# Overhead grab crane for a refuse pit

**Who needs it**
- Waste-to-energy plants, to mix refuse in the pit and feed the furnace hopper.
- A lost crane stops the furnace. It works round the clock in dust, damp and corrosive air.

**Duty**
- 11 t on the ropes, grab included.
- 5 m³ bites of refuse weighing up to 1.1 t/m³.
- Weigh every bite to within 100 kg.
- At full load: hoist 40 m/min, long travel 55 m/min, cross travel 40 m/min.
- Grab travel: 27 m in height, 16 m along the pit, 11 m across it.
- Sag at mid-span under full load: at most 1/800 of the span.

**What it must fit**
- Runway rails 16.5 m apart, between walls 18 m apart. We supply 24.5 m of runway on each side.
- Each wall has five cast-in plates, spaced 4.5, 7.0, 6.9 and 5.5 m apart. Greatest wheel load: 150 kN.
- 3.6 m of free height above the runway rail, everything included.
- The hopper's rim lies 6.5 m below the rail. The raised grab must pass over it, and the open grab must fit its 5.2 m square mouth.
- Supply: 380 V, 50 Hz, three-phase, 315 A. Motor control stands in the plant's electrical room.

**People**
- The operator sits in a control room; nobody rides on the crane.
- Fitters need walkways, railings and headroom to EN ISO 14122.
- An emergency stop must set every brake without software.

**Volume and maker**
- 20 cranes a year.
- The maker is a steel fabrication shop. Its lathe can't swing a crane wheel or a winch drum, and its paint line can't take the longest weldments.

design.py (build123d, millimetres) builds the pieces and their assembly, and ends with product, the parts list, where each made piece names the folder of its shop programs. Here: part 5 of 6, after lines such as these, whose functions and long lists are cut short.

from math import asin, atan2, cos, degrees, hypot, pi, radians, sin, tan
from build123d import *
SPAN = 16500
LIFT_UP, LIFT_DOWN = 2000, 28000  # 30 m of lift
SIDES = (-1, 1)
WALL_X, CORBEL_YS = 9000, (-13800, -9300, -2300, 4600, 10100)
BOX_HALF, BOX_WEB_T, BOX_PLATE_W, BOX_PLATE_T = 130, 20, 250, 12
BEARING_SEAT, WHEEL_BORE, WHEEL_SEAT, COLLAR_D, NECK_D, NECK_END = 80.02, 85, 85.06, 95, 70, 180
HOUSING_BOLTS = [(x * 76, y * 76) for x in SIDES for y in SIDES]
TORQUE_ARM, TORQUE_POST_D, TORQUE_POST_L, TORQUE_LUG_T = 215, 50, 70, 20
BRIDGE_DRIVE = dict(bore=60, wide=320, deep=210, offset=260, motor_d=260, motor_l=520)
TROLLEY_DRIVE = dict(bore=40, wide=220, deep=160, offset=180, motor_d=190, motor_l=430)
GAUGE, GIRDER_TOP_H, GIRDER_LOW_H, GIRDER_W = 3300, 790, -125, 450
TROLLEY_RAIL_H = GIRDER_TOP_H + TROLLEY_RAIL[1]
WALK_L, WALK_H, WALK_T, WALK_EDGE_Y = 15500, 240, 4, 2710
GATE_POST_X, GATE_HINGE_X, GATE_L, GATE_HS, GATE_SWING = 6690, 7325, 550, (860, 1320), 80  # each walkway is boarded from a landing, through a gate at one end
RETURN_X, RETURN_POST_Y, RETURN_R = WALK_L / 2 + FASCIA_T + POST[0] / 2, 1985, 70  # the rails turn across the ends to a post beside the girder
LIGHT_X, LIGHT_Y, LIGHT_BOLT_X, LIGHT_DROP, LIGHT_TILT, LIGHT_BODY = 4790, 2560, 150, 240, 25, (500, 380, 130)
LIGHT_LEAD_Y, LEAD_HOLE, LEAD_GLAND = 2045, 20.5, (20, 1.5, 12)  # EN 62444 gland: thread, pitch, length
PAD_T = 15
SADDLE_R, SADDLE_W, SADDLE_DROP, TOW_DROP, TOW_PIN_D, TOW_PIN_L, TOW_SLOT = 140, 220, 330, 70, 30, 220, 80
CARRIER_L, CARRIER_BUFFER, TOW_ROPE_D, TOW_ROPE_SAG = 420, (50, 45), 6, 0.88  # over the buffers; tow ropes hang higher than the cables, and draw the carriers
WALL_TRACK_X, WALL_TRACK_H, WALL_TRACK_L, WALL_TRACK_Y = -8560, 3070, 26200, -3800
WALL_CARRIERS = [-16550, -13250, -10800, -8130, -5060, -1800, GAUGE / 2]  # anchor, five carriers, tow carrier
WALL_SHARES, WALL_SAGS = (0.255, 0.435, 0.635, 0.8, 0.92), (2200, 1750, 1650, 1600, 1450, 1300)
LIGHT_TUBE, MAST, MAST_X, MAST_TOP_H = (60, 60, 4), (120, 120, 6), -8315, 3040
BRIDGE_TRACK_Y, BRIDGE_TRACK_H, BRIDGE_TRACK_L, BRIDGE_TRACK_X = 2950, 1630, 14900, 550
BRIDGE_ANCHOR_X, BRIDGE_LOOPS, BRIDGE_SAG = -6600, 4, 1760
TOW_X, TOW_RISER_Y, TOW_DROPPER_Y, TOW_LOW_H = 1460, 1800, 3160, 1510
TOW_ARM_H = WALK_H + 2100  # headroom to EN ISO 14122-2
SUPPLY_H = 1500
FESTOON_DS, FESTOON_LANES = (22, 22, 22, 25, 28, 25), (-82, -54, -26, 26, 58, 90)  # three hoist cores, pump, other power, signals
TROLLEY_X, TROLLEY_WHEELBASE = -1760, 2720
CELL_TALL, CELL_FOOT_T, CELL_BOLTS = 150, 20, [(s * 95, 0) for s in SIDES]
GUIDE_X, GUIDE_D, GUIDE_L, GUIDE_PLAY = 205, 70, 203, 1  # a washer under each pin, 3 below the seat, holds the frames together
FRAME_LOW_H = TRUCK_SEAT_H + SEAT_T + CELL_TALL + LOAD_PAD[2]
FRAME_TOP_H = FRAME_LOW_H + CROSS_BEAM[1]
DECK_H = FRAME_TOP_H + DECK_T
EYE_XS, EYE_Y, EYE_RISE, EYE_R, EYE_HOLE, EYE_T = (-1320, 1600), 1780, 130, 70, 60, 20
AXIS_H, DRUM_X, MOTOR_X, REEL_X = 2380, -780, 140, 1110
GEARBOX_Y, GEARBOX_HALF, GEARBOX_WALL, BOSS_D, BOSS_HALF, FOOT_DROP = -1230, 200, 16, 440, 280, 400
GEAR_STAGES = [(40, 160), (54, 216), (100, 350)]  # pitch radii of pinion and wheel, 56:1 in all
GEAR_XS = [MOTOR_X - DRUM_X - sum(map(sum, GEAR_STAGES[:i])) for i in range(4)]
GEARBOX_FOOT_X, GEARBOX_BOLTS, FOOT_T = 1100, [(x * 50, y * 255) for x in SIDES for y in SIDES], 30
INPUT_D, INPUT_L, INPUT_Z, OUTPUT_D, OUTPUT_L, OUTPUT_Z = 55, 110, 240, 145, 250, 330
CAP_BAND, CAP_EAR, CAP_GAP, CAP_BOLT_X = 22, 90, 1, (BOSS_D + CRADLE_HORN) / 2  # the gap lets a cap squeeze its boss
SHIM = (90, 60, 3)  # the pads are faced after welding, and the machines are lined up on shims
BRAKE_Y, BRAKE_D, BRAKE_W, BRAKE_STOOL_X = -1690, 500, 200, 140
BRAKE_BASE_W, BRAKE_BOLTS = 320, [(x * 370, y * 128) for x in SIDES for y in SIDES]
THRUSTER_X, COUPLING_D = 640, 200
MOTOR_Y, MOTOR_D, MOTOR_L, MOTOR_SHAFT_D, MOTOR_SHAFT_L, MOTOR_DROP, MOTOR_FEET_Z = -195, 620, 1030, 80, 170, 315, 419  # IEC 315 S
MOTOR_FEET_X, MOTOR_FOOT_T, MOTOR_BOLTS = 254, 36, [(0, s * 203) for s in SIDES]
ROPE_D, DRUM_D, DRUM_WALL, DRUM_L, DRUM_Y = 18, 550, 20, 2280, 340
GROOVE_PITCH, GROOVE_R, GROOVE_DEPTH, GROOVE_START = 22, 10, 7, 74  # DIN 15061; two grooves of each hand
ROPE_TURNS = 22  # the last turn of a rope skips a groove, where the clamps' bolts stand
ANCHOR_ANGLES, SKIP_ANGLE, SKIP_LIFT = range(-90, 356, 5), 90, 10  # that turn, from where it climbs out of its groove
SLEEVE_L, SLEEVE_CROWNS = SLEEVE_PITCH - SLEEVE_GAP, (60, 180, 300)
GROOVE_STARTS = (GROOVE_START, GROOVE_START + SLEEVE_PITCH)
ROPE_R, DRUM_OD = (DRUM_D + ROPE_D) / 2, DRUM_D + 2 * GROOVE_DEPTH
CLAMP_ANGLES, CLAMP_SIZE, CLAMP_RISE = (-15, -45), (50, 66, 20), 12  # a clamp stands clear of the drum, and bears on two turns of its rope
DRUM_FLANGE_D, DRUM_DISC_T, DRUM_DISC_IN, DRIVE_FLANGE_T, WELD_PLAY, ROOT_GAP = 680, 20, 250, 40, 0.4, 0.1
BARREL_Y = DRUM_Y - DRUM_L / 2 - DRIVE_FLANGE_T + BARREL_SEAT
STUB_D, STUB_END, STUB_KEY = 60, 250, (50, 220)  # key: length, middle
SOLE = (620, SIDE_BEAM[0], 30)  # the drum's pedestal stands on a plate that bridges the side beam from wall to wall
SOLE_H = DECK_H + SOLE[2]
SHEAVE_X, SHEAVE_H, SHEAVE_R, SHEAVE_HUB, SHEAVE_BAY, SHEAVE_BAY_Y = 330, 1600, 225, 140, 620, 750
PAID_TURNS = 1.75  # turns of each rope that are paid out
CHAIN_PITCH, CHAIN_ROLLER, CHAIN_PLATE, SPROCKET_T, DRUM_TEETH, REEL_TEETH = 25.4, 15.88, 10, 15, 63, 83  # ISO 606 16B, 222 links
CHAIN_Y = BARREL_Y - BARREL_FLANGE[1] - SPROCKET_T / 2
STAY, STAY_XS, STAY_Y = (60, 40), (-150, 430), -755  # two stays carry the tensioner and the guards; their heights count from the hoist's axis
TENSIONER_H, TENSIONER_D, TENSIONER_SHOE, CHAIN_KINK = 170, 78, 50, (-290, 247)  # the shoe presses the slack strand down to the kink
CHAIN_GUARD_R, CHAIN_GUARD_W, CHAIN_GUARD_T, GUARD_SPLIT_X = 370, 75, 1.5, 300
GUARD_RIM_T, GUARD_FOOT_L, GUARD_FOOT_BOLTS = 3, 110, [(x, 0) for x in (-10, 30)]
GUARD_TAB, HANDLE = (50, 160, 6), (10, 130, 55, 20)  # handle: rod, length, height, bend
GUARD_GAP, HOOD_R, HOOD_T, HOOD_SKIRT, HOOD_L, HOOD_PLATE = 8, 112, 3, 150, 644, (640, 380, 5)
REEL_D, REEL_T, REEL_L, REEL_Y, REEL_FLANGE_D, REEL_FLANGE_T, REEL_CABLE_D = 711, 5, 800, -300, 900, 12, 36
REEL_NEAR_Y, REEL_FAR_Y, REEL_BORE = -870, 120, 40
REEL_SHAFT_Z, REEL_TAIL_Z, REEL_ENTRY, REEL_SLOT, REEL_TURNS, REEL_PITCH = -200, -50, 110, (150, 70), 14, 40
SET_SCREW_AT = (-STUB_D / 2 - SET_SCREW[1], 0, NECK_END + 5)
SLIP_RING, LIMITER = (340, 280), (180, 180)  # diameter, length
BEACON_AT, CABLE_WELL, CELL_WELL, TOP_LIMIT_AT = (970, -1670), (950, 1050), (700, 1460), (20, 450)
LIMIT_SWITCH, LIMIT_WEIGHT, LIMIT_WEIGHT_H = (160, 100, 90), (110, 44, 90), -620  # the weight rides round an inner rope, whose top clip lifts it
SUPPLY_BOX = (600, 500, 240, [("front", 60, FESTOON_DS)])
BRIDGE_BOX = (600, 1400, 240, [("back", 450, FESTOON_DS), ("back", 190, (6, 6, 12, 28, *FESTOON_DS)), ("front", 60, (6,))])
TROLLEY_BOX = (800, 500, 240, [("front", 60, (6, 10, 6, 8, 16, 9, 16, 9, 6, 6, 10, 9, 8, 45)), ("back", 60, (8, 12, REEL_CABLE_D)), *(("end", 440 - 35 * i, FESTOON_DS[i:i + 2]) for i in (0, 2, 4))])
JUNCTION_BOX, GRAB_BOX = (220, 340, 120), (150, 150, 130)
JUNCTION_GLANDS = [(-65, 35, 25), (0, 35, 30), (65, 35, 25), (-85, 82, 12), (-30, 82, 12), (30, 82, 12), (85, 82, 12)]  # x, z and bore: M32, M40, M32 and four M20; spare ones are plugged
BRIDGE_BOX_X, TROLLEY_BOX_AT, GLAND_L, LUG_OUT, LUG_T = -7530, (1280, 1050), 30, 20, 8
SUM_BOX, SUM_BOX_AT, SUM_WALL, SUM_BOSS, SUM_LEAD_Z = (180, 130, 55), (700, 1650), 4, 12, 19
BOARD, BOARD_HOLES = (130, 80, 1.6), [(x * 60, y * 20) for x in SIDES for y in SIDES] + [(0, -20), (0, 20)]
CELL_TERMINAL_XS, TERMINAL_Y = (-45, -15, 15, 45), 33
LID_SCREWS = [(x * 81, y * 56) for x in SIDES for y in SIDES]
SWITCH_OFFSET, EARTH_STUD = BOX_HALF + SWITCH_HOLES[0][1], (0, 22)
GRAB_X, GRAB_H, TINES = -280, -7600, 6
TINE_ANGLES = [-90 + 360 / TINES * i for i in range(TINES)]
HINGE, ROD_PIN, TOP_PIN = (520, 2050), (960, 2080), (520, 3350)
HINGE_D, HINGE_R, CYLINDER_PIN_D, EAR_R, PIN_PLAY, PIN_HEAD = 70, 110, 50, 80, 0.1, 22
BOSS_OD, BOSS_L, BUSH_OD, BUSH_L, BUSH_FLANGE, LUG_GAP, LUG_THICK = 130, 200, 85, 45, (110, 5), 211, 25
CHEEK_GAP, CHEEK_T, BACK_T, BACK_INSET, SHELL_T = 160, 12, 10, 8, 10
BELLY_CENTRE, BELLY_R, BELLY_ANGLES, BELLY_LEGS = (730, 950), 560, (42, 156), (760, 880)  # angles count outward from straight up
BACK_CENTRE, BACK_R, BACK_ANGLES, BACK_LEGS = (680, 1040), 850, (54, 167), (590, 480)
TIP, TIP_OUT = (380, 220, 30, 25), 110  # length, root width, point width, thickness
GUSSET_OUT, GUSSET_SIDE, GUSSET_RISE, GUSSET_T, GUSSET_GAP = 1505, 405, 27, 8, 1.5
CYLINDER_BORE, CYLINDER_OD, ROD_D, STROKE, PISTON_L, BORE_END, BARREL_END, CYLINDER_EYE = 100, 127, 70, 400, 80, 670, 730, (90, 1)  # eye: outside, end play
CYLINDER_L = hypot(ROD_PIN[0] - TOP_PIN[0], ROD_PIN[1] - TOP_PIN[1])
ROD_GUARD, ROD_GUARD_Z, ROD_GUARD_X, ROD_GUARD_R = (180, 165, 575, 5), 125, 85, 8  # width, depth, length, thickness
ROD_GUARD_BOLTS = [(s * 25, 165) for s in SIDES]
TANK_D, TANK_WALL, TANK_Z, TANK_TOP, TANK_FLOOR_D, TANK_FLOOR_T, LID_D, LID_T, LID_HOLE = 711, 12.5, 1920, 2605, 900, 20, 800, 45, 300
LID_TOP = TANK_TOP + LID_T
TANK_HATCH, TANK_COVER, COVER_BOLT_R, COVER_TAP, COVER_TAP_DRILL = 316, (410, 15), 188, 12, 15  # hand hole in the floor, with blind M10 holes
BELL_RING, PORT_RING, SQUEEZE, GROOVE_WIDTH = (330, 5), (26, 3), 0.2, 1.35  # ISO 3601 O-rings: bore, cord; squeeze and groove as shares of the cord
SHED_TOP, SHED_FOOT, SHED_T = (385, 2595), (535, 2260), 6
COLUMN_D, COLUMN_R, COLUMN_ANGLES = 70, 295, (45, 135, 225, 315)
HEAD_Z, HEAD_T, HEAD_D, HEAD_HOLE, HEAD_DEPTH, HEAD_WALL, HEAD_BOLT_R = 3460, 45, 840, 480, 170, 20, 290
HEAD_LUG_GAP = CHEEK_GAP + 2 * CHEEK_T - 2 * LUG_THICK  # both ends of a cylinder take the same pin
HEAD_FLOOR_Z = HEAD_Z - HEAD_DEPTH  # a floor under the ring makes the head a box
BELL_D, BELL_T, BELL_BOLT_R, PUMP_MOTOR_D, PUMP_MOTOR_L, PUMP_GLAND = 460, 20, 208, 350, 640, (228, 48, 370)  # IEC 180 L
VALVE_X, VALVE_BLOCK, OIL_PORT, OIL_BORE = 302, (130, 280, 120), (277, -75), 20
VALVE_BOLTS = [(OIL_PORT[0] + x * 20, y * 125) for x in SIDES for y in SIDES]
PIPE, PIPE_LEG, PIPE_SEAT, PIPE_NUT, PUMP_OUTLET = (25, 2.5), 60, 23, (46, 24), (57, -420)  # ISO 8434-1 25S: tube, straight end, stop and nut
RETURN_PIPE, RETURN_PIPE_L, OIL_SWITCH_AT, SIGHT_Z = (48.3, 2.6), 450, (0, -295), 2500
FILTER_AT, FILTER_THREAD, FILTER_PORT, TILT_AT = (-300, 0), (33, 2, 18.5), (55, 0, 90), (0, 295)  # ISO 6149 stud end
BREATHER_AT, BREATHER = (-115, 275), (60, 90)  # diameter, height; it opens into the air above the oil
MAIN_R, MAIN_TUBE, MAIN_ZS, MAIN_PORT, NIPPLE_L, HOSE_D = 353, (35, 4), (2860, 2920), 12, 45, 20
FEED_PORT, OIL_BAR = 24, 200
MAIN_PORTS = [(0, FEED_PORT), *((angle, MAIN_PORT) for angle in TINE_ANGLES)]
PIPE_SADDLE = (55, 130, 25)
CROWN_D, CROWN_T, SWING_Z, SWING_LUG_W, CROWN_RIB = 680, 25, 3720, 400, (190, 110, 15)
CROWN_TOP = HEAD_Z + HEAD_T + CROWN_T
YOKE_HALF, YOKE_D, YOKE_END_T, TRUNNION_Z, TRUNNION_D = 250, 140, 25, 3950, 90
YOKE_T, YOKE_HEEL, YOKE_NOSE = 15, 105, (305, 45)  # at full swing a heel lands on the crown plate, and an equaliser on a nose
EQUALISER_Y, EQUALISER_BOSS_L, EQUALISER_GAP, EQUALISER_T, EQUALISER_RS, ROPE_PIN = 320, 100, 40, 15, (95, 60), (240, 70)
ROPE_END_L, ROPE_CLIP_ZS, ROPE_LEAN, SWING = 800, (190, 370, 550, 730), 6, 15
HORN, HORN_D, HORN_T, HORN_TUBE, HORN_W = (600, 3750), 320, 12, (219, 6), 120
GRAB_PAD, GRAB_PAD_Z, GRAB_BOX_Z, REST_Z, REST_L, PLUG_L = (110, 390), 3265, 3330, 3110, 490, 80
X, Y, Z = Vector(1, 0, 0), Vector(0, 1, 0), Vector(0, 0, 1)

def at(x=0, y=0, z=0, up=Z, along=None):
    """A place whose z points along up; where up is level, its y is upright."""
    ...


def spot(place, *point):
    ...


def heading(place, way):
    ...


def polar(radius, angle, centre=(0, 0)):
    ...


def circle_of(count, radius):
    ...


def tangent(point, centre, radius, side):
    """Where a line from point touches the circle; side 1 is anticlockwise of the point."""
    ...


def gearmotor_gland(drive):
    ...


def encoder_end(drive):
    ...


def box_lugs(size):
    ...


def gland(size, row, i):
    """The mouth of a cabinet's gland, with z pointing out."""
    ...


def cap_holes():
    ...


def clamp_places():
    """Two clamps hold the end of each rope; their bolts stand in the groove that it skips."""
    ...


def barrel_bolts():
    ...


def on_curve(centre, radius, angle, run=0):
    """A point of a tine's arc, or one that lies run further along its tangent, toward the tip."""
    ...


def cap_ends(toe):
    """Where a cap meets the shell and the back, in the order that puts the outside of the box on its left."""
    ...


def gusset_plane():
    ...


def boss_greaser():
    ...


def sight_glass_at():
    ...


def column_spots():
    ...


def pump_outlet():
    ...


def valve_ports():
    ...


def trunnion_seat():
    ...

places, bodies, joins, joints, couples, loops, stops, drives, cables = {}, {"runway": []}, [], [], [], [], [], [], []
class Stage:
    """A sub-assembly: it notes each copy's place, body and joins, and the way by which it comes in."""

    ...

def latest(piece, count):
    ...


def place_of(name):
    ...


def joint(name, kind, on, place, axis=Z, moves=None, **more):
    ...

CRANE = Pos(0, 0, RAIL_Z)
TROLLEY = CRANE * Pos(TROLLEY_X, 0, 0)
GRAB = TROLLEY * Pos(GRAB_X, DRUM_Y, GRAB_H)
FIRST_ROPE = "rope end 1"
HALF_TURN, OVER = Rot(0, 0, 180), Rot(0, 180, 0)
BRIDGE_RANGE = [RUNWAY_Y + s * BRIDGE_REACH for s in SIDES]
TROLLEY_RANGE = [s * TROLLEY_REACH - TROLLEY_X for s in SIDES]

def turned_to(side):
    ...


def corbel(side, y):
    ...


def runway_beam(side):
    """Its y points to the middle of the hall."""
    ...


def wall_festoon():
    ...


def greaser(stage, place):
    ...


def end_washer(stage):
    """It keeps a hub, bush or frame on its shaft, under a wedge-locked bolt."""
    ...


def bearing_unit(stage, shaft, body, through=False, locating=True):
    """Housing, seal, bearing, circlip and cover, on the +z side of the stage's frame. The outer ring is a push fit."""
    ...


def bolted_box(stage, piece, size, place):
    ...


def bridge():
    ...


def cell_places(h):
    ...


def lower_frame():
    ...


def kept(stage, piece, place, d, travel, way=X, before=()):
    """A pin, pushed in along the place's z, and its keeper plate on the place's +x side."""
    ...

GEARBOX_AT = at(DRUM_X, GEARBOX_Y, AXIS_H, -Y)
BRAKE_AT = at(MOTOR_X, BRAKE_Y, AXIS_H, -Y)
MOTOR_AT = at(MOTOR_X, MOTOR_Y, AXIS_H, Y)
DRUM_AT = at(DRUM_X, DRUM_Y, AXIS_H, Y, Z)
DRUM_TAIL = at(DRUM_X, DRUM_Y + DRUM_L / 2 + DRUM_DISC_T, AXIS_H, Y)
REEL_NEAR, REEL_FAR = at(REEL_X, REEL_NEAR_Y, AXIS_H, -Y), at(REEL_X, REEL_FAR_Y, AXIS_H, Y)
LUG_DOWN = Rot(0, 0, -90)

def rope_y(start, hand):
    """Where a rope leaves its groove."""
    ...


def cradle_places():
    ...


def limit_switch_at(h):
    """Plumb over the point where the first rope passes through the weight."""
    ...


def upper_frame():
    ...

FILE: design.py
def rope_drum():
    """It rests on the gearbox's shaft, by the barrel coupling, and on the tail bearing. Coupling seat and journal are finished in line after welding."""
    drum = Stage("rope drum", "drum", TROLLEY * at(DRUM_X, 0, AXIS_H, Y, X))
    start, end, middle = DRUM_Y - DRUM_L / 2, DRUM_Y + DRUM_L / 2, Location((0, 0, DRUM_Y), (0, 0, -90))
    shell = drum.put("Drum shell", middle)
    drum.put("Drum drive flange", at(z=start, up=-Z), -Z, weld=shell)
    inner = drum.put("Drum tail disc", at(z=end - DRUM_DISC_IN - DRUM_DISC_T), weld=shell)
    journal = drum.put("Drum journal", at(z=end + DRUM_DISC_T, along=Y), weld=inner)
    drum.put("Drum tail flange", at(z=end), weld=[shell, journal])
    ropes, sleeves = [(hand, which, first) for hand, which in zip(SIDES, ("Left", "Right")) for first in GROOVE_STARTS], {}
    for hand, which, first in ropes:
        for crown in SLEEVE_CROWNS:
            place = at(z=hand * (first + (ROPE_TURNS / 2 + crown / 360) * GROOVE_PITCH))
            sleeves[hand, first] = drum.within(middle * Rot(0, 0, crown)).put(f"{which} groove sleeve", place, X, weld=shell)
    drum.step([drum.copy("Drum coupling", at(z=BARREL_Y)), drum.copy("Drum hub", at(z=BARREL_Y), press="Gearbox output-1")], -Z)
    drum.put("Drum sprocket", at(z=CHAIN_Y - SPROCKET_T / 2), -Z)
    drum.screw("Flange bolt", [at(x, y, CHAIN_Y - SPROCKET_T / 2, -Z) for x, y in barrel_bolts()])
    for hand, which, first in ropes:
        drum.step([drum.copy(f"{which} anchor turn", middle * at(z=hand * (first + (ROPE_TURNS - 1) * GROOVE_PITCH)), linked=sleeves[hand, first])], in_place="wound")
    for place in clamp_places():
        clamp = drum.within(middle * place)
        clamp.put("Rope clamp", travel=100)
        clamp.screw("Bolt M16x60", [at(z=CLAMP_RISE + CLAMP_SIZE[2])])
    return drum


def cable_reel():
    reel = Stage("cable reel", "reel", TROLLEY)
    barrel = reel.put("Reel barrel", at(REEL_X, REEL_Y - REEL_L / 2, AXIS_H, Y))
    flanges = [reel.put("Reel flange", at(REEL_X, REEL_Y + s * REEL_L / 2, AXIS_H, Y * s), Y * s, weld=barrel) for s in SIDES]
    hubs = [reel.put("Reel hub", at(REEL_X, REEL_Y + s * (REEL_L / 2 + REEL_FLANGE_T), AXIS_H, Y * s), Y * s, weld=flange) for s, flange in zip(SIDES, flanges)]
    shaft = reel.put("Reel shaft", REEL_NEAR, -Y, weld=hubs[0])
    reel.put("Reel tail shaft", REEL_FAR, Y, weld=hubs[1])
    ring = reel.within(at(REEL_X, CHAIN_Y + SPROCKET_T / 2, AXIS_H, -Y))
    ring.put("Sprocket hub", at(z=-DRUM_DISC_T), travel=350, weld=shaft)
    ring.put("Reel sprocket", travel=350)
    ring.screw("Bolt M16x40", [at(x, y, SPROCKET_T) for x, y in HOUSING_BOLTS])
    return reel


def guard_feet(h):
    return [at(x + s * (CHAIN_GUARD_R + GUARD_FOOT_L / 2), CHAIN_Y, h, along=X * s) for s, x in zip(SIDES, (DRUM_X, REEL_X))]

def chain_guards(stage):
    """Two halves over the chain and a hood over the coupling; each has its grips, and weighs less than 25 kg."""
    low, top = DECK_H + PAD_T, AXIS_H + CHAIN_GUARD_R
    halves = (DRUM_X, "Guard drum rim", "Guard gearbox side", "Guard drum side"), (REEL_X, "Chain guard rim", "Chain guard side", "Chain guard side")
    for s, stay_x, foot, (x, rim, *sides) in zip(SIDES, STAY_XS, guard_feet(low), halves):
        half = Stage(f"chain guard {s:+d}", "trolley", TROLLEY)
        rim = half.put(rim, at(x + s * CHAIN_GUARD_R, CHAIN_Y, low, X * -s, Z))
        for t, side in zip(SIDES, sides):
            half.put(side, at(0, CHAIN_Y + t * (CHAIN_GUARD_W + CHAIN_GUARD_T) / 2 + CHAIN_GUARD_T / 2, AXIS_H, -Y), Y * t, weld=rim)
        half.put("Chain guard foot", foot, -Z, weld=rim)
        half.put("Guard tab", at(stay_x, STAY_Y + (STAY[1] - GUARD_TAB[1]) / 2, top), weld=rim)
        half.put_all("Guard handle", [at(u, CHAIN_Y, top) for u in (x - s * HANDLE[1], stay_x + s * HANDLE[1])], weld=rim)
        stage.take(half, travel=1000)
        stage.screw("Bolt M12x20", [*(foot * Pos(u, v, LUG_T) for u, v in GUARD_FOOT_BOLTS), at(stay_x, STAY_Y, top + GUARD_TAB[2])])
    hood, face = Stage("coupling guard", "trolley", TROLLEY), STAY_Y + STAY[1] / 2
    shell = hood.put("Coupling hood", at(MOTOR_X - HOOD_R - HOOD_T, CHAIN_Y + (CHAIN_GUARD_W + HOOD_L) / 2 + 2 * CHAIN_GUARD_T, AXIS_H - HOOD_SKIRT, X, Z))
    hood.put("Hood plate", at(MOTOR_X, face, AXIS_H, Y), weld=shell)
    stage.take(hood, path=[Z * 50, Y * 20, Z * 1000])
    stage.screw("Bolt M12x25", [at(x, face + HOOD_PLATE[2], AXIS_H, Y) for x in STAY_XS])


def hoist(stage):
    under = -FOOT_DROP - SHIM[2]
    stage.put_all("Shim", [GEARBOX_AT * at(GEARBOX_FOOT_X + x, under, z, Y) for x, z in GEARBOX_BOLTS] + [BRAKE_AT * at(BRAKE_STOOL_X + x, under, z, Y) for x, z in BRAKE_BOLTS])
    stage.put_all("Shim", [MOTOR_AT * at(s * MOTOR_FEET_X, -MOTOR_DROP - SHIM[2], MOTOR_FEET_Z + z, Y) for s in SIDES for _, z in MOTOR_BOLTS])
    winch = Stage("winch", "trolley", TROLLEY)
    shafts = dict(zip(("hoist rotor", "second shaft", "third shaft", "drum"), ("Gearbox input", "Gearbox second shaft", "Gearbox third shaft", "Gearbox output")))
    winch.step([winch.copy("Gearbox case", GEARBOX_AT), *(winch.copy(piece, GEARBOX_AT * Pos(x, 0, 0), body) for x, (body, piece) in zip(GEAR_XS, shafts.items()))])
    winch.take(rope_drum(), Y, 400)
    stage.take(winch, travel=1300)
    names = list(shafts)
    for name, x in zip(names, GEAR_XS):
        joint(name, "hinge", "trolley", TROLLEY * GEARBOX_AT * Pos(x, 0, 0))
    for fast, slow, (pinion, wheel) in reversed(list(zip(names, names[1:], GEAR_STAGES))):
        couples.append({"follows": fast, "drive": slow, "ratio": -wheel / pinion, "between": [f"{shafts[fast]}-1", f"{shafts[slow]}-1"], "unit": True})
    stage.screw("Bolt M20x50", [GEARBOX_AT * at(GEARBOX_FOOT_X + x, FOOT_T - FOOT_DROP, z, Y) for x, z in GEARBOX_BOLTS])
    for place in cradle_places():
        stage.put("Cradle cap", place, travel=500)
        stage.put_all("Bolt M16x120", [place * mouth * at(z=-CAP_EAR, up=-Z, along=Y) for mouth in cap_holes()], travel=150)
    stage.take(cable_reel(), travel=1300)
    joint("reel", "hinge", "trolley", TROLLEY * REEL_NEAR)
    bearing_unit(stage.within(REEL_FAR), "Reel tail shaft-1", "reel", locating=False)
    for place, body, shaft, case, rotor in ((REEL_NEAR, "reel", "Reel shaft-1", "Slip ring case", "Slip ring rotor"), (DRUM_TAIL, "drum", "Drum journal-1", "Height limiter", "Height limiter cams")):
        end = stage.within(place * LUG_DOWN)
        bearing_unit(end, shaft, body, True)
        if body == "drum":
            end.put("Limiter key", way=X, travel=40, body=body, press=shaft)
        end.step([end.copy(case), end.copy(rotor, body=body)], travel=120)
        end.put("Set screw", at(*SET_SCREW_AT, -X), -X, body=body)
        end.screw("Bolt M16x50", [at(TORQUE_ARM, 0, BOX_HALF + TORQUE_POST_L + TORQUE_LUG_T)])
    stage.step([stage.copy("Roller chain", at(DRUM_X, CHAIN_Y, AXIS_H, -Y))], in_place="opened")
    couples.append({"follows": "reel", "drive": "drum", "between": ["Reel sprocket-1", "Drum sprocket-1"], "belt": "Roller chain-1"})
    stage.put("Chain tensioner", at(STAY_XS[0], STAY_Y - STAY[1] / 2, AXIS_H + TENSIONER_H, -Y), travel=400)
    stage.screw("Flange bolt", [at(STAY_XS[0], STAY_Y + STAY[1] / 2, AXIS_H + TENSIONER_H, Y)])
    stage.put("Brake wheel", BRAKE_AT, -Y, 400, "hoist rotor", press="Gearbox input-1")
    stage.put("Shoe brake", BRAKE_AT, -Y, 400)
    stage.screw("Bolt M20x50", [BRAKE_AT * at(BRAKE_STOOL_X + x, FOOT_T - FOOT_DROP, z, Y) for x, z in BRAKE_BOLTS])
    coupling = stage.put("Gear coupling", at(MOTOR_X, GEARBOX_Y + INPUT_Z, AXIS_H, Y, X), Y, 200, "hoist rotor", press="Gearbox input-1")
    stage.step([stage.copy("Hoist motor", MOTOR_AT), stage.copy("Hoist rotor", MOTOR_AT * HALF_TURN, "hoist rotor", press=coupling), stage.copy("Hoist encoder", MOTOR_AT * Pos(0, 0, MOTOR_L))], Y, 700)
    for s in SIDES:
        bolts = [stage.copy("Bolt M24x60", MOTOR_AT * at(s * MOTOR_FEET_X, MOTOR_FOOT_T - MOTOR_DROP, MOTOR_FEET_Z + z, Y, Z)) for _, z in MOTOR_BOLTS]
        stage.step(bolts, path=[Z * 61, X * -s * 110, Z * 1000])
    chain_guards(stage)


def trolley():
    whole = Stage("trolley frame", "trolley", TROLLEY)
    whole.take(lower_frame())
    whole.take(upper_frame(), travel=400)
    for place in cell_places(FRAME_LOW_H - GUIDE_L):
        end_washer(whole.within(place * at(GUIDE_X, up=-Z)))
    whole.step([whole.copy(piece, limit_switch_at(FRAME_TOP_H - PAD_T)) for piece in ("Top limit switch", "Limit weight")], -Z, 1200)
    whole.screw("Bolt M12x20", [limit_switch_at(FRAME_TOP_H - PAD_T) * Pos(x, 0, LUG_T) for x in box_lugs(JUNCTION_BOX)])
    hoist(whole)
    place = at(*TROLLEY_BOX_AT, DECK_H + PAD_T, along=-Y)
    bolted_box(whole, "Trolley cabinet", TROLLEY_BOX, place)
    whole.screw("Stop button", [place * Pos(0, 0, TROLLEY_BOX[1])])
    bolted_box(whole, "Beacon", JUNCTION_BOX, at(*BEACON_AT, DECK_H + PAD_T, along=Y))
    box = whole.within(at(*SUM_BOX_AT, DECK_H + PAD_T))
    bolted_box(box, "Summing box", JUNCTION_BOX, Location())
    box.put("Summing board", at(z=SUM_BOSS))
    box.screw("Screw M3x8", [at(x, y, SUM_BOSS + BOARD[2]) for x, y in BOARD_HOLES])
    box.put("Summing box lid", at(z=SUM_BOX[2]))
    box.screw("Screw M4x12", [at(x, y, SUM_BOX[2] + SUM_WALL) for x, y in LID_SCREWS])
    return whole


def across(point, y=0, up=-Y, along=None):
    """A place on a tine's plane of symmetry, or y beside it."""
    return at(point[0], y, point[1], up, along)


def leaning(point, angle):
    """A place on a tine's curve, with x along the curve toward the tip and z toward the inside."""
    return at(point[0], 0, point[1], Vector(-sin(radians(angle)), 0, -cos(radians(angle))), Vector(cos(radians(angle)), 0, -sin(radians(angle))))


def bushed(stage, boss, place, length):
    for turn in (Location(), OVER):
        stage.put("Flanged bush", place * turn * Pos(0, 0, length / 2), heading(place * turn, Z), 80, press=boss)
    greaser(stage, place * boss_greaser())


def tine(body, frame):
    claw = Stage(f"{body} weldment", body, frame)
    shell_at = leaning(on_curve(BELLY_CENTRE, BELLY_R + SHELL_T, BELLY_ANGLES[0], -BELLY_LEGS[0]), BELLY_ANGLES[0])
    back = claw.put("Tine back", leaning(on_curve(BACK_CENTRE, BACK_R - BACK_INSET, BACK_ANGLES[0], -BACK_LEGS[0]), BACK_ANGLES[0]))
    cheeks = [claw.put("Tine cheek", at(y=s * (CHEEK_GAP + CHEEK_T) / 2 + CHEEK_T / 2, up=-Y), Y * s, weld=back) for s in SIDES]
    shell = claw.put("Tine shell", shell_at, Vector(-1, 0, 0.1).normalized(), 1400, weld=cheeks)
    tip_at = leaning(on_curve(BELLY_CENTRE, BELLY_R, BELLY_ANGLES[1], BELLY_LEGS[1] + TIP_OUT - TIP[0]), BELLY_ANGLES[1])
    claw.put("Tine tip", tip_at, heading(tip_at, Z), weld=shell)
    for toe, piece in enumerate(("Tine top cap", "Tine toe cap")):
        start, end = cap_ends(toe)
        along = (end - start).normalized()
        claw.put(piece, at(*((start + end) / 2), along.cross(Y), along), along.cross(Y), weld=[*cheeks, back, shell])
    roof = gusset_plane()
    for s, cheek in zip(SIDES, cheeks):
        gusset = claw.put("Tine gusset", at(z=BELLY_CENTRE[1] - GUSSET_T * (s > 0), up=Z * s), Y * s, 400, weld=[cheek, shell])
        origin, along, up = (Vector(v.X, s * v.Y, v.Z) for v in (roof.origin, roof.x_dir, roof.z_dir))
        claw.put("Gusset roof", at(*(origin + up * GUSSET_T * (s < 0)), up * s, along), up, weld=[cheek, gusset])
    boss = claw.put("Hinge boss", across(HINGE), Y, weld=cheeks)
    bushed(claw, boss, across(HINGE), BOSS_L)
    return claw


def cylinder_at(point):
    up = Vector(TOP_PIN[0] - ROD_PIN[0], 0, TOP_PIN[1] - ROD_PIN[1]).normalized()
    return across(point, 0, up, Y.cross(up))


def tine_opening():
    """The angle by which the full stroke opens a tine."""
    lever, height = hypot(ROD_PIN[0] - HINGE[0], ROD_PIN[1] - HINGE[1]), TOP_PIN[1] - HINGE[1]
    shut, wide = (degrees(asin((lever**2 + height**2 - length**2) / (2 * lever * height))) for length in (CYLINDER_L, CYLINDER_L - STROKE))
    return wide - shut


def grab_body(body):
    turns = [Rot(0, 0, angle) for angle in TINE_ANGLES]
    floor = body.put("Tank floor", at(z=TANK_Z - TANK_FLOOR_T))
    tank = body.put("Tank shell", at(z=TANK_Z), weld=floor)
    top = Stage("lid with columns", "grab", body.frame)
    lid = top.put("Tank lid", at(z=TANK_TOP), weld=tank)
    columns = top.put_all("Grab column", [at(x, y, LID_TOP) for x, y in column_spots()], weld=lid)
    top.put("Return pipe", at(*FILTER_AT, TANK_TOP, -Z), -Z, weld=lid)
    body.take(top, travel=600)
    lugs = [body.within(turn).put_all("Hinge lug", [at(y=s * (LUG_GAP + LUG_THICK) / 2 + LUG_THICK / 2, up=-Y) for s in SIDES], X, weld=[floor, tank, lid]) for turn in turns]
    slope = Vector(SHED_TOP[1] - SHED_FOOT[1], 0, SHED_FOOT[0] - SHED_TOP[0]).normalized()
    for i, turn in enumerate(turns):
        body.within(turn * Rot(0, 0, 180 / TINES)).put("Shed plate", across(SHED_FOOT, 0, slope, Y), X, weld=[lugs[i][1], lugs[(i + 1) % TINES][0]])
    for z in MAIN_ZS:
        main = Stage(f"ring main at {z}", "grab", body.frame * Pos(0, 0, z))
        ring = main.put("Ring main")
        for angle, port in MAIN_PORTS:
            main.within(Rot(0, 0, angle)).put("Feed nipple" if port == FEED_PORT else "Hose nipple", at(MAIN_R, up=X), X, 40, weld=ring)
        body.take(main, travel=700)
    for angle, column in zip(COLUMN_ANGLES, columns):
        body.within(Rot(0, 0, angle)).put("Pipe saddle", at(COLUMN_R + COLUMN_D / 2, PIPE_SADDLE[2] / 2, sum(MAIN_ZS) / 2, -Y), X, 100, weld=[column, "Ring main-1", "Ring main-2"])
    plate = body.put("Head plate", at(z=HEAD_Z), weld=columns)
    head = Stage("grab head", "grab", body.frame)
    head.steps.append(body.steps.pop())
    ring = head.put("Head ring", at(z=HEAD_FLOOR_Z + HEAD_T), -Z, weld=plate)
    under = head.put("Head floor", at(z=HEAD_FLOOR_Z), -Z, weld=[ring, *columns])
    for turn in turns:
        head.within(turn).put_all("Head lug", [at(y=s * (HEAD_LUG_GAP + LUG_THICK) / 2 + LUG_THICK / 2, up=-Y) for s in SIDES], X, weld=[plate, ring, under])
    pad = head.put("Grab box pad", at(TANK_D / 2, 0, GRAB_PAD_Z, X), X, weld=ring)
    head.put("Cable rest", at(TANK_D / 2 + PAD_T, 0, REST_Z, X), X, weld=pad)
    cheek = head.put("Horn cheek", at(y=-HORN_W / 2, up=-Y), weld=plate)
    barrel = head.put("Horn barrel", across(HORN, HORN_W / 2), Y, weld=cheek)
    head.put("Horn cheek", at(y=HORN_W / 2 + HORN_T, up=-Y), Y, weld=[plate, barrel])
    body.take(head, travel=500)


def power_unit(body):
    seat = at(z=LID_TOP)
    body.put("Bell ring", at(z=LID_TOP + BELL_RING[1] * (1 - SQUEEZE) / 2), travel=1000)
    body.step([body.copy("Pump motor", seat), body.copy("Pump rotor", seat, "pump"), body.copy("Piston pump", seat, press="Pump motor-1")], travel=1600)  # the pump comes bolted to its pilot in the bell housing
    body.screw("Bolt M12x40", [at(x, y, LID_TOP + BELL_T) for x, y in circle_of(4, BELL_BOLT_R)])
    joint("pump", "hinge", "grab", GRAB * seat)
    ends = [seat * pump_outlet(), at(*OIL_PORT, TANK_TOP, -Z)]
    couplings = [body.step([body.copy("Stud coupling", end)], path=path)[0] for end, path in zip(ends, ([Z * -900], [Z * -450, X * -200, Z * -900]))]
    body.step([body.copy("Pressure pipe", ends[0] * Pos(0, 0, PIPE_SEAT), crimp=couplings)], path=[Z * -30, Y * -15, X * -(OIL_PORT[0] + PUMP_OUTLET[0]) / 2, Z * -900])
    body.put("Port ring", at(*OIL_PORT, LID_TOP + PORT_RING[1] * (1 - SQUEEZE) / 2), travel=30)
    body.step([body.copy("Valve block", at(VALVE_X, 0, LID_TOP))], path=[Z * 5, X * 300])
    body.step([body.copy("Socket screw", at(x, y, LID_TOP + VALVE_BLOCK[2])) for x, y in VALVE_BOLTS], path=[Z * 320, X * 700])
    for piece, mouth, nipple in zip(("Lower feed pipe", "Upper feed pipe"), valve_ports(), latest("Feed nipple", 2)):
        port = body.within(at(VALVE_X, 0, LID_TOP) * mouth)
        port.put(piece, at(z=PIPE_SEAT, along=Y), travel=60, crimp=[port.put("Stud coupling", travel=60), nipple])
    body.step([body.copy("Return filter", at(*FILTER_AT, LID_TOP, along=X - Y))], path=[Z * 25, X * -300])
    body.put("Tilt sensor", at(*TILT_AT, LID_TOP), travel=30)
    body.put("Tank breather", at(*BREATHER_AT, LID_TOP), travel=30)
    body.step([body.copy("Oil switch", at(*OIL_SWITCH_AT, LID_TOP))], path=[Z * 420, Y * 85, Z * 1100])
    body.screw("Sight glass", [at(z=TANK_Z) * sight_glass_at()])
    hatch = body.within(at(z=TANK_Z - TANK_FLOOR_T, up=-Z))
    hatch.put("Bell ring", at(z=BELL_RING[1] * (1 - SQUEEZE) / 2))
    hatch.put("Tank cover")
    hatch.screw("Bolt M10x25", [at(x, y, TANK_COVER[1]) for x, y in circle_of(12, COVER_BOLT_R)])
    hatch.screw("Drain plug", [at(z=TANK_COVER[1])])


def hang(upper, lower, place, axis=Z, meeting=()):
    """A hinge that the load centres; meeting lists the two copies that stop it at each end."""
    joint(lower, "hinge", upper, place, axis, range=[-SWING, SWING], holds_by="load")
    stops.extend({"joint": lower, "at": s * SWING, "between": pair} for s, pair in zip(SIDES, meeting))


def hanger():
    """Crown, yoke and two equalisers, which share the load among the four ropes."""
    crown = Stage("hanger", "grab", GRAB)
    plate = crown.put("Crown plate", at(z=HEAD_Z + HEAD_T))
    for s in SIDES:
        side = crown.within(turned_to(s))
        eye = side.put("Crown lug", at(LUG_GAP / 2, 0, CROWN_TOP, X), weld=plate)
        side.put("Crown rib", at(LUG_GAP / 2 + LUG_THICK, CROWN_RIB[2] / 2, CROWN_TOP, -Y), weld=[plate, eye])
    yoke, swing = Stage("yoke weldment", "yoke", GRAB), at(z=SWING_Z, up=X, along=-Z)
    bar = yoke.put("Trunnion", at(z=TRUNNION_Z, up=Y))
    ends = [yoke.put("Yoke end", at(0, s * (YOKE_HALF - YOKE_END_T - YOKE_T), TRUNNION_Z, Y * s), Y * s, weld=bar) for s in SIDES]
    cheeks = [yoke.put("Yoke cheek", at(s * CHEEK_GAP / 2, 0, SWING_Z, X * s), X * s, weld=ends) for s in SIDES]
    bushed(yoke, yoke.put("Hinge boss", swing, X, weld=cheeks), swing, BOSS_L)
    crown.take(yoke, travel=400)
    kept(crown, "Hinge pin", at(LUG_GAP / 2 + LUG_THICK, 0, SWING_Z, X, -Z), HINGE_D, 300, Y)
    for i, s in enumerate(SIDES, 1):
        place = at(0, s * EQUALISER_Y, TRUNNION_Z, Y * s)
        beam = Stage(f"equaliser {i} weldment", f"equaliser {i}", GRAB * place)
        boss = beam.put("Equaliser boss")
        _, inner = (beam.within(turn).put("Equaliser plate", at(z=EQUALISER_GAP / 2), weld=boss) for turn in (Location(), OVER))
        bushed(beam, boss, Location(), EQUALISER_BOSS_L)
        x, z = ROPE_PIN
        ends = {f"rope end {2 * i - 1 + j}": Pos(t * x, z) * Rot(0, 0, -t * ROPE_LEAN) * at(up=Y, along=X * -t) for j, t in enumerate((s, -s))}
        eyes = beam.step([beam.copy("Rope eye", end, body) for body, end in ends.items()], Y)
        beam.screw("Fit bolt", [at(t * x, z, EQUALISER_GAP / 2 + EQUALISER_T) for t in SIDES])
        beam.screw("Lock nut M24", [at(t * x, z, -EQUALISER_GAP / 2 - EQUALISER_T, -Z) for t in SIDES])
        for eye, (body, end) in zip(eyes, ends.items()):
            rope = beam.within(end, body)
            rope.put_all("Rope clip", [at(z=z) for z in ROPE_CLIP_ZS], travel=ROPE_END_L, clamp=eye)
            hang(*((body, beam.body) if body == FIRST_ROPE else (beam.body, body)), rope.frame, Y)
        crown.take(beam, Y * s, 200)
        hang(*((beam.body, "yoke") if FIRST_ROPE in ends else ("yoke", beam.body)), beam.frame, meeting=[[inner, cheek] for cheek in cheeks])
        end_washer(crown.within(at(0, s * trunnion_seat()[1], TRUNNION_Z, Y * s), "yoke"))
    hang("yoke", "grab", GRAB * swing, meeting=[[plate, cheek] for cheek in cheeks])
    return crown


def grab():
    body = Stage("whole grab", "grab", GRAB)
    grab_body(body)
    power_unit(body)
    for i, angle in enumerate(TINE_ANGLES, 1):
        side = body.within(Rot(0, 0, angle))
        side.take(tine(f"tine {i}", side.frame), X)
        kept(side, "Hinge pin", across(HINGE, LUG_GAP / 2 + LUG_THICK, Y, Z), HINGE_D, 280)
        pair = side.step([side.copy("Cylinder barrel", cylinder_at(TOP_PIN), f"barrel {i}"), side.copy("Cylinder rod", cylinder_at(ROD_PIN), f"ram {i}")], Vector(1, 0, 0.5).normalized(), 600)
        kept(side, "Cylinder pin", across(TOP_PIN, CHEEK_GAP / 2 + CHEEK_T, Y, Z), CYLINDER_PIN_D, 210)
        kept(side.within(Location(), f"tine {i}"), "Cylinder pin", across(ROD_PIN, CHEEK_GAP / 2 + CHEEK_T, Y, -Z), CYLINDER_PIN_D, 210)
        rod, (wide, deep, _, t) = side.within(cylinder_at(ROD_PIN), f"ram {i}"), ROD_GUARD
        rod.put("Rod guard", at(ROD_GUARD_X + t - deep, wide / 2, ROD_GUARD_Z, -Y), X)
        rod.screw("Bolt M12x20", [at(ROD_GUARD_X + t, y, z, X) for y, z in ROD_GUARD_BOLTS])
        joint(f"tine {i}", "hinge", "grab", side.frame * across(HINGE), range=[0, tine_opening()])
        joint(f"barrel {i}", "hinge", "grab", side.frame * across(TOP_PIN), range=[-8, 2])
        joint(f"ram {i}", "slide", f"barrel {i}", rod.frame, range=[0, STROKE])
        loops.append({"between": [f"ram {i}", f"tine {i}"], "at": rod.frame.position, "axis": heading(side.frame, Y)})
        stops.extend({"joint": f"ram {i}", "at": end, "between": pair} for end in (0, STROKE))
        drives.append({"joint": f"ram {i}", "by": pair, "rated": 154000, "peak": 157000, "speed": 21, "brake": True})  # all six share one valve, which holds them, and pull with half this force
    bolted_box(body, "Grab box", GRAB_BOX, at(TANK_D / 2 + PAD_T, 0, GRAB_BOX_Z, X, -Z))
    body.take(hanger(), travel=600)
    for x, y in circle_of(8, HEAD_BOLT_R):
        body.step([body.copy("Bolt M20x50", at(x, y, CROWN_TOP))], path=[Z * 60, Vector(x, y) * 3])
    return body


def erect():
    """On site: runways, bridge, trolley, the tow pins of both festoons, and the grab."""
    site = Stage("site", "runway", CRANE)
    joint("bridge", "slide", "runway", CRANE, Y, range=BRIDGE_RANGE, lifts_off=True)
    joint("trolley", "slide", "bridge", TROLLEY * Pos(0, 0, TROLLEY_RAIL_H), X, range=TROLLEY_RANGE, lifts_off=True)
    joint("hoist", "cord", "trolley", TROLLEY * Pos(DRUM_X - ROPE_R, rope_y(GROOVE_STARTS[0], -1), AXIS_H), -Z, FIRST_ROPE, range=[-LIFT_UP, LIFT_DOWN])  # the grab hangs on all four ropes
    couples.append({"follows": "hoist", "drive": "drum", "ratio": radians(DRUM_D / 2), "drum": "Left groove sleeve-1"})  # the ropes pay out at ROPE_R, which is 3 % more
    for side in SIDES:
        for y in CORBEL_YS:
            site.take(corbel(side, y))
        site.take(runway_beam(side))
    site.take(wall_festoon())
    site.put("Supply box", at(SUPPLY_BOX[2] / 2 - WALL_X, WALL_CARRIERS[0] - 700, SUPPLY_H, along=Y), X)
    site.take(bridge(), travel=4500)
    site.take(trolley(), travel=2500)
    site.put("Tow pin", at(MAST_X - MAST[0] / 2, GAUGE / 2, WALL_TRACK_H - TOW_DROP, -X), -X, body="bridge", weld="Tow mast-1")
    site.put("Tow pin", at(TROLLEY_X + TOW_X, TOW_DROPPER_Y - LIGHT_TUBE[0] / 2, BRIDGE_TRACK_H - TOW_DROP, -Y), -Y, body="trolley", weld="Tow dropper-1")
    site.take(grab(), -Z)
    for i, (bridge_end, trolley_end) in enumerate(zip(BRIDGE_RANGE, TROLLEY_RANGE), 1):
        stops.append({"joint": "bridge", "at": bridge_end, "between": [f"Bridge buffer-{i}", f"Runway stop-{i}"]})
        stops.append({"joint": "trolley", "at": trolley_end, "between": [f"Trolley buffer-{i}", f"Trolley stop-{i}"]})
    return site.steps


# ---------------------------------------------------------------- ropes, cables and hoses

EARTH = "#6aa824 plastic"


def cable(d, *runs, finish="black rubber"):
    cables.append({"d": d, "finish": finish, "through": [point for run in runs for point in run]})


def via(body, frame, point, way):
    return [[body, spot(frame, *point), heading(frame, Vector(way).normalized())]]


def laid(body, frame, d, *corners):
    """Straight lengths through the corners, joined by bends of five diameters where there is room."""
    corners = [Vector(c) for c in corners]
    legs = [b - a for a, b in zip(corners, corners[1:])]
    room = [leg.length * (0.95 if i in (0, len(legs) - 1) else 0.49) for i, leg in enumerate(legs)]
    run = via(body, frame, corners[0], legs[0])
    for i, corner in enumerate(corners[1:-1]):
        back = min(5 * d, room[i], room[i + 1])
        run += via(body, frame, corner - legs[i].normalized() * back, legs[i]) + via(body, frame, corner + legs[i + 1].normalized() * back, legs[i + 1])
    return run + via(body, frame, corners[-1], legs[-1])


def lead(body, frame, d, start, *moves, **look):
    """A fixed cable. Each move gives the coordinates that change on the way to its next corner."""
    corners = [Vector(start)]
    for move in moves:
        corners.append(Vector(*(move.get(axis, now) for axis, now in zip("xyz", corners[-1]))) if isinstance(move, dict) else move)
    cable(d, laid(body, frame, d, *corners), **look)


def seen_from(frame, name, *point):
    return spot(frame.inverse() * place_of(name), *point)


def mouth(frame, name, size, row, i):
    """The diameter of a cabinet's cable, and where it leaves its gland."""
    return size[3][row][2][i], seen_from(frame, name, *gland(size, row, i).position)


def wound(body, frame, radius, z, pitch, start, end):
    """A helix about the frame's z, from one angle to another; it passes z at angle 0."""
    count, sense, run = max(round(abs(end - start) / 45), 1), 1 if end > start else -1, []
    for i in range(count + 1):
        angle = start + (end - start) * i / count
        run += via(body, frame, (*polar(radius, angle), z + pitch * angle / 360), (*polar(sense * radius, angle + 90), sense * pitch / 2 / pi))
    return run


def body_of(name):
    return next(body for body, names in bodies.items() if name in names)


def festoon_loops(names, sags, d, lane):
    """Over each saddle and down through each loop; the cable rises to the first saddle and falls from the last."""
    run = []
    for i, name in enumerate(names):
        saddle = place_of(name) * at(0, lane, -SADDLE_DROP, -Y)
        run += wound(body_of(name), saddle, SADDLE_R + d / 2 + 1, 0, 0, 160 if i else 180, 20 if name != names[-1] else 0)
        if name != names[-1]:
            gap = (place_of(names[i + 1]).position - place_of(name).position).length
            run += via(body_of(name), saddle, (gap / 2, SADDLE_R - sags[i], 0), X)
    return run


def tow_ropes(names, sags):
    for a, b, sag in zip(names, names[1:], sags):
        gap, eye, low = (place_of(b).position - place_of(a).position).length, CARRIER_L / 2 - CARRIER_BUFFER[1], -TOW_DROP - TOW_PIN_D
        loop = via(body_of(a), place_of(a), (eye, 0, low), (1, 0, -3)) + via(body_of(a), place_of(a), (gap / 2, 0, low - TOW_ROPE_SAG * sag), X)
        cable(TOW_ROPE_D, loop, via(body_of(b), place_of(b), (-eye, 0, low), (1, 0, 3)), finish="blackened steel")


def hoist_ropes():
    """The inner pair falls straight from the drum; the outer pair runs over the sheaves, so that the four make a V."""
    drum, sheave = (DRUM_X, AXIS_H), (SHEAVE_X, SHEAVE_H)
    leave = tangent(sheave, drum, ROPE_R + SHEAVE_R, -1)
    leave = 90 - degrees(atan2(leave[1] - AXIS_H, leave[0] - DRUM_X))
    for i, (hand, start) in enumerate(((hand, start) for hand in SIDES for start in GROOVE_STARTS), 1):
        end, y = seen_from(TROLLEY, f"Rope eye-{i}", 0, 0, ROPE_END_L), rope_y(start, hand)
        if start == GROOVE_STARTS[0]:
            first, top = 360 * PAID_TURNS, Vector(DRUM_X - ROPE_R, y, AXIS_H)
            run = via("trolley", TROLLEY, top, end - top)
        else:
            first, top = 360 * int(PAID_TURNS) + leave, Vector(SHEAVE_X + SHEAVE_R, y, SHEAVE_H)
            run = wound("trolley", TROLLEY * DRUM_AT, ROPE_R, hand * start, hand * GROOVE_PITCH, first, 0)[:1]
            run += wound("trolley", TROLLEY * at(SHEAVE_X, y, SHEAVE_H, Y, Z), SHEAVE_R, 0, 0, leave - 180, 90 + ROPE_LEAN)
        cable(ROPE_D, run, via(f"rope end {i}", TROLLEY, end, end - top), finish="steel")
        cable(ROPE_D, wound("drum", TROLLEY * DRUM_AT, ROPE_R, hand * start, hand * GROOVE_PITCH, first, 360 * (ROPE_TURNS - 1) + ANCHOR_ANGLES[0]), finish="steel")


def festoon_wiring():
    """Supply to bridge along the wall; bridge to trolley behind the far walkway, and over the tow arm."""
    carriers = latest("Cable carrier", len(places["Cable carrier"]))
    wall, behind = (["Festoon anchor-1", *carriers[:-BRIDGE_LOOPS]], WALL_SAGS), (["Festoon anchor-2", *carriers[-BRIDGE_LOOPS:]], [BRIDGE_SAG] * BRIDGE_LOOPS)
    for i, lane in enumerate(FESTOON_LANES):
        (d, out), (_, into) = mouth(CRANE, "Supply box-1", SUPPLY_BOX, 0, i), mouth(CRANE, "Bridge cabinet-1", BRIDGE_BOX, 0, i)
        x, off = WALL_TRACK_X - lane, SADDLE_R + d / 2 + 1
        feed = laid("runway", CRANE, d, out, (x, out.Y, out.Z), (x, WALL_CARRIERS[0] - off, out.Z), (x, WALL_CARRIERS[0] - off, out.Z + 500))
        tail = laid("bridge", CRANE, d, (x, GAUGE / 2 + off, 1500), (x, GAUGE / 2 + off, into.Z), (x, into.Y, into.Z), into)
        cable(d, feed, festoon_loops(*wall, d, lane), tail)
        (_, out), (_, into) = mouth(CRANE, "Bridge cabinet-1", BRIDGE_BOX, 1, 4 + i), mouth(TROLLEY, "Trolley cabinet-1", TROLLEY_BOX, 2 + i // 2, i % 2)
        x, y, wide = -RETURN_X - 100 - 32 * i, BRIDGE_TRACK_Y + lane, FESTOON_LANES[-1] - lane
        feed = laid("bridge", CRANE, d, out, (x, out.Y, out.Z), (x, out.Y, 60), (x, y, 60), (BRIDGE_ANCHOR_X - off, y, 60), (BRIDGE_ANCHOR_X - off, y, 700))
        low, far, top, drop = 1050 - wide, TOW_DROPPER_Y + 180 + wide, TOW_ARM_H + LIGHT_TUBE[1] + 15 + wide, into.Y + 130 + 20 * i
        tail = laid("trolley", TROLLEY, d, (TOW_X + off, y, 1250), (TOW_X + off, y, low), (TOW_X + off, far, low), (TOW_X, far, top), (TOW_X, TOW_RISER_Y + 500, top), (into.X, drop + 250, top), (into.X, drop, into.Z), into)
        cable(d, feed, festoon_loops(*behind, d, lane), tail)
    tow_ropes(*wall)
    tow_ropes(*behind)

def bridge_wiring():
    def cabinet(row, i):
        return mouth(CRANE, "Bridge cabinet-1", BRIDGE_BOX, row, i)

    def fixed(d, *path, **look):
        lead("bridge", CRANE, d, *path, **look)

    def to_gate(number):
        end = seen_from(CRANE, f"Gate hinge-{number}", 0, 0, GATE_HS[0] - 150)
        return dict(x=end.X), dict(y=0.97 * end.Y), dict(z=WALK_H + 160), dict(y=end.Y), end

    web = BOX_HALF - SPAN / 2
    for i in range(2):
        end = seen_from(CRANE, f"Proximity switch-{2 - i}", 0, 0, -50)
        fixed(*cabinet(1, i), dict(x=web + 125 - 15 * i), dict(z=80), dict(y=400), dict(z=230), dict(y=end.Y), dict(x=end.X), end)
    end = seen_from(CRANE, "Switch bracket-1", *EARTH_STUD, 25)
    fixed(*cabinet(1, 2), dict(x=web + 95), dict(z=80), dict(y=600), dict(z=300), dict(x=end.X, y=end.Y), end, finish=EARTH)
    fixed(*cabinet(2, 0), *to_gate(2))
    links = []
    for i, s in enumerate(SIDES, 1):
        motor, feed, onward, encoder, gate, sonar, light = (seen_from(CRANE, f"Junction box-{i}", -s * x, -JUNCTION_BOX[1] / 2 - GLAND_L, z) for x, z, _ in JUNCTION_GLANDS)
        end = seen_from(CRANE, f"Bridge gearmotor-{i}", *gearmotor_gland(BRIDGE_DRIVE))
        fixed(18, motor, dict(z=WALK_H + 60), dict(x=end.X - s * 130), dict(z=end.Z), dict(y=end.Y), end)
        end = seen_from(CRANE, f"Bridge gearmotor-{i}", *encoder_end(BRIDGE_DRIVE))
        fixed(9, encoder, dict(z=WALK_H + 100), dict(x=end.X - s * 80), dict(z=end.Z), dict(y=end.Y), end)
        end = seen_from(CRANE, f"Floodlight-{i}", 0, *polar(LIGHT_BODY[1] / 2, LIGHT_TILT, (0, -LIGHT_DROP)))
        fixed(10, light, dict(z=WALK_H + 90), dict(x=end.X), dict(y=-LIGHT_LEAD_Y), dict(z=end.Z), end)
        end = seen_from(CRANE, f"Ultrasonic sensor-{i}", 0, 0, -50)
        fixed(6, sonar, dict(z=WALK_H + 65), dict(x=end.X), dict(y=-LIGHT_LEAD_Y), dict(z=end.Z), end)
        links.append(onward)
        if s < 0:
            along = dict(x=web + 70), dict(z=40), dict(y=1200), dict(z=450), dict(y=-1200), dict(z=40), dict(y=feed.Y - 35), dict(z=WALK_H + 180)
            fixed(*cabinet(1, 3), *along, dict(x=40 - WALK_L / 2), dict(x=220 - WALK_L / 2, z=WALK_H + 15), dict(x=feed.X, y=feed.Y), feed)
        else:
            fixed(6, gate, dict(z=WALK_H + 4), *to_gate(1))
    fixed(24, links[0], dict(z=WALK_H + 15), dict(x=links[1].X), links[1])


def trolley_wiring():
    def cabinet(row, i):
        return mouth(TROLLEY, "Trolley cabinet-1", TROLLEY_BOX, row, i)

    def fixed(d, *path, **look):
        lead("trolley", TROLLEY, d, *path, **look)

    def on(name, *point):
        return seen_from(TROLLEY, name, *point)

    end = on("Hoist motor-1", 0, 365, 430 + GLAND_L)
    fixed(*cabinet(0, 13), dict(x=700), dict(z=end.Z), dict(x=end.X), end)
    end = on("Hoist encoder-1", 0, 0, 90)
    fixed(*cabinet(0, 11), dict(x=1060), dict(z=end.Z), dict(y=end.Y + 80), dict(x=end.X), end)
    end = on("Hoist encoder-1", 0, -30, 90)  # overspeed switch
    fixed(*cabinet(0, 12), dict(x=1020), dict(z=end.Z), dict(y=end.Y + 80), dict(x=end.X), end)
    end = on("Height limiter-1", LIMITER[0] / 2 + 20, 0, NECK_END + LIMITER[1] - 90)
    over_sole = dict(x=DRUM_X + SOLE[0]), dict(x=DRUM_X + SOLE[0] / 2 + 60, z=SOLE_H + 6)
    fixed(*cabinet(0, 1), dict(x=1070), dict(z=DECK_H + 6), dict(y=end.Y + 30), *over_sole, dict(x=end.X, y=end.Y), end)
    end = on("Ultrasonic sensor-3", 0, 0, -50)
    fixed(*cabinet(0, 2), dict(x=860), dict(y=810), dict(x=end.X), dict(y=end.Y), end)
    end = on("Slip ring case-1", SLIP_RING[0] / 2 + 20, 0, NECK_END + SLIP_RING[1] - 90)
    fixed(*cabinet(1, 2), dict(x=1650), dict(y=end.Y), dict(x=end.X), end)
    end = on("Shoe brake-1", THRUSTER_X, -200, -130)
    fixed(*cabinet(1, 1), dict(x=1690), dict(y=end.Y + 120), dict(x=end.X), dict(z=end.Z), end)
    end = on("Beacon-1", 0, -50, GLAND_L)
    fixed(*cabinet(1, 0), dict(x=1715), dict(y=end.Y, z=end.Z), end)
    end = on("Top limit switch-1", -LIMIT_SWITCH[0] / 2, 0, LIMIT_SWITCH[2] / 2)
    fixed(*cabinet(0, 3), dict(x=CABLE_WELL[0]), dict(z=FRAME_LOW_H - 15), dict(x=CABLE_WELL[0] - 140, y=1390), dict(x=end.X), dict(z=end.Z), end)
    for i in range(2):
        for j, point in enumerate((gearmotor_gland(TROLLEY_DRIVE), encoder_end(TROLLEY_DRIVE))):
            end, lane = on(f"Trolley gearmotor-{2 - i}", *point), 22 * (2 * i + j)
            under = dict(z=FRAME_LOW_H - 40), dict(x=CABLE_WELL[0] - 120 - lane, y=1440 - lane), dict(x=lane - 1190)
            fixed(*cabinet(0, 4 + 2 * i + j), dict(x=CABLE_WELL[0]), *under, dict(y=end.Y + 100 * SIDES[i], z=end.Z), dict(x=end.X), end)
        end = on(f"Proximity switch-{3 + i}", 0, 0, -50)
        fixed(*cabinet(0, 8 + i), dict(x=CABLE_WELL[0]), dict(z=1100 - 20 * i), dict(x=end.X), dict(y=end.Y), end)
    end = on("Switch bracket-2", *EARTH_STUD, 25)  # this earth wire bypasses the load cells
    fixed(*cabinet(0, 10), dict(x=CABLE_WELL[0]), dict(z=1040), dict(x=end.X), dict(y=end.Y), end, finish=EARTH)
    for cell, x in zip((3, 1, 2, 4), CELL_TERMINAL_XS):
        start, end = on(f"Load cell-{cell}", 0, 90, CELL_TALL / 2), on("Summing box-1", x, -BOARD[1] / 2, SUM_LEAD_Z)
        over = [dict(x=1240 + 20 * cell), dict(y=CELL_WELL[1] - 20 * cell)] if start.Y < 0 else []
        fixed(6, start, dict(y=start.Y * 0.95), dict(z=FRAME_LOW_H - 4 - 7 * (cell % 2)), *over, dict(x=end.X, y=CELL_WELL[1]), dict(z=end.Z), end)
    d, end = cabinet(0, 0)
    fixed(d, on("Summing box-1", 0, BOARD[1] / 2, SUM_LEAD_Z), dict(y=EYE_Y), dict(x=1040), dict(y=end.Y, z=end.Z), end)


def grab_wiring():
    reel, radius, entry = TROLLEY * at(REEL_X, 0, AXIS_H, Y, Z), (REEL_D + REEL_CABLE_D) / 2 + 1.5, REEL_Y - REEL_L / 2 + REEL_ENTRY
    inside = via("reel", reel, (0, 0, REEL_NEAR_Y - STUB_END), Z) + via("reel", reel, (0, 0, REEL_NEAR_Y - REEL_SHAFT_Z), Z) + via("reel", reel, (-160, 60, entry + 80), (-1, 1, 0))
    out = via("reel", reel, (0, REEL_D / 2 - REEL_T / 2, entry), (1, 0.4, 0))
    turns = wound("reel", reel, radius, entry + REEL_PITCH / 4, -REEL_PITCH, 45, -90 - 360 * REEL_TURNS)
    cable(REEL_CABLE_D, inside, out, turns)
    horn = wound("grab", GRAB * at(HORN[0], 0, HORN[1], Y, Z), (HORN_TUBE[0] + REEL_CABLE_D) / 2 + 1, -58, 66, 180, 430)
    slack = via("grab", GRAB, (970, -100, 4450), -Z) + via("grab", GRAB, (1130, -40, 3950), -Z)
    plug = via("grab", GRAB, (770, 10, 3500), -Z) + via("grab", place_of("Grab box-1"), (0, 0, GRAB_BOX[2] + PLUG_L), -Z)
    cable(REEL_CABLE_D, [["trolley", turns[-1][1], -Z]], slack, horn, plug)
    valve, motor = (seen_from(GRAB, "Grab box-1", GRAB_BOX[0] / 2 + GLAND_L, s * GRAB_BOX[1] / 3, GRAB_BOX[2] / 2) for s in SIDES)
    lead("grab", GRAB, 26, motor, dict(z=LID_TOP + PUMP_GLAND[2]), Vector(PUMP_GLAND) + Z * LID_TOP)
    lead("grab", GRAB, 10, valve, dict(z=LID_TOP + VALVE_BLOCK[2] + 30), dict(x=VALVE_X + 15, y=-40))
    lead("grab", GRAB, 6, (*TILT_AT, LID_TOP + 50), dict(z=LID_TOP + 110), dict(x=90, y=195), dict(x=190, y=100), dict(x=VALVE_X - VALVE_BLOCK[0] / 2))
    lead("grab", GRAB, 6, (*OIL_SWITCH_AT, LID_TOP + 50), dict(z=LID_TOP + 150), dict(x=90, y=-195), dict(x=210, y=-40), dict(x=VALVE_X - 45))
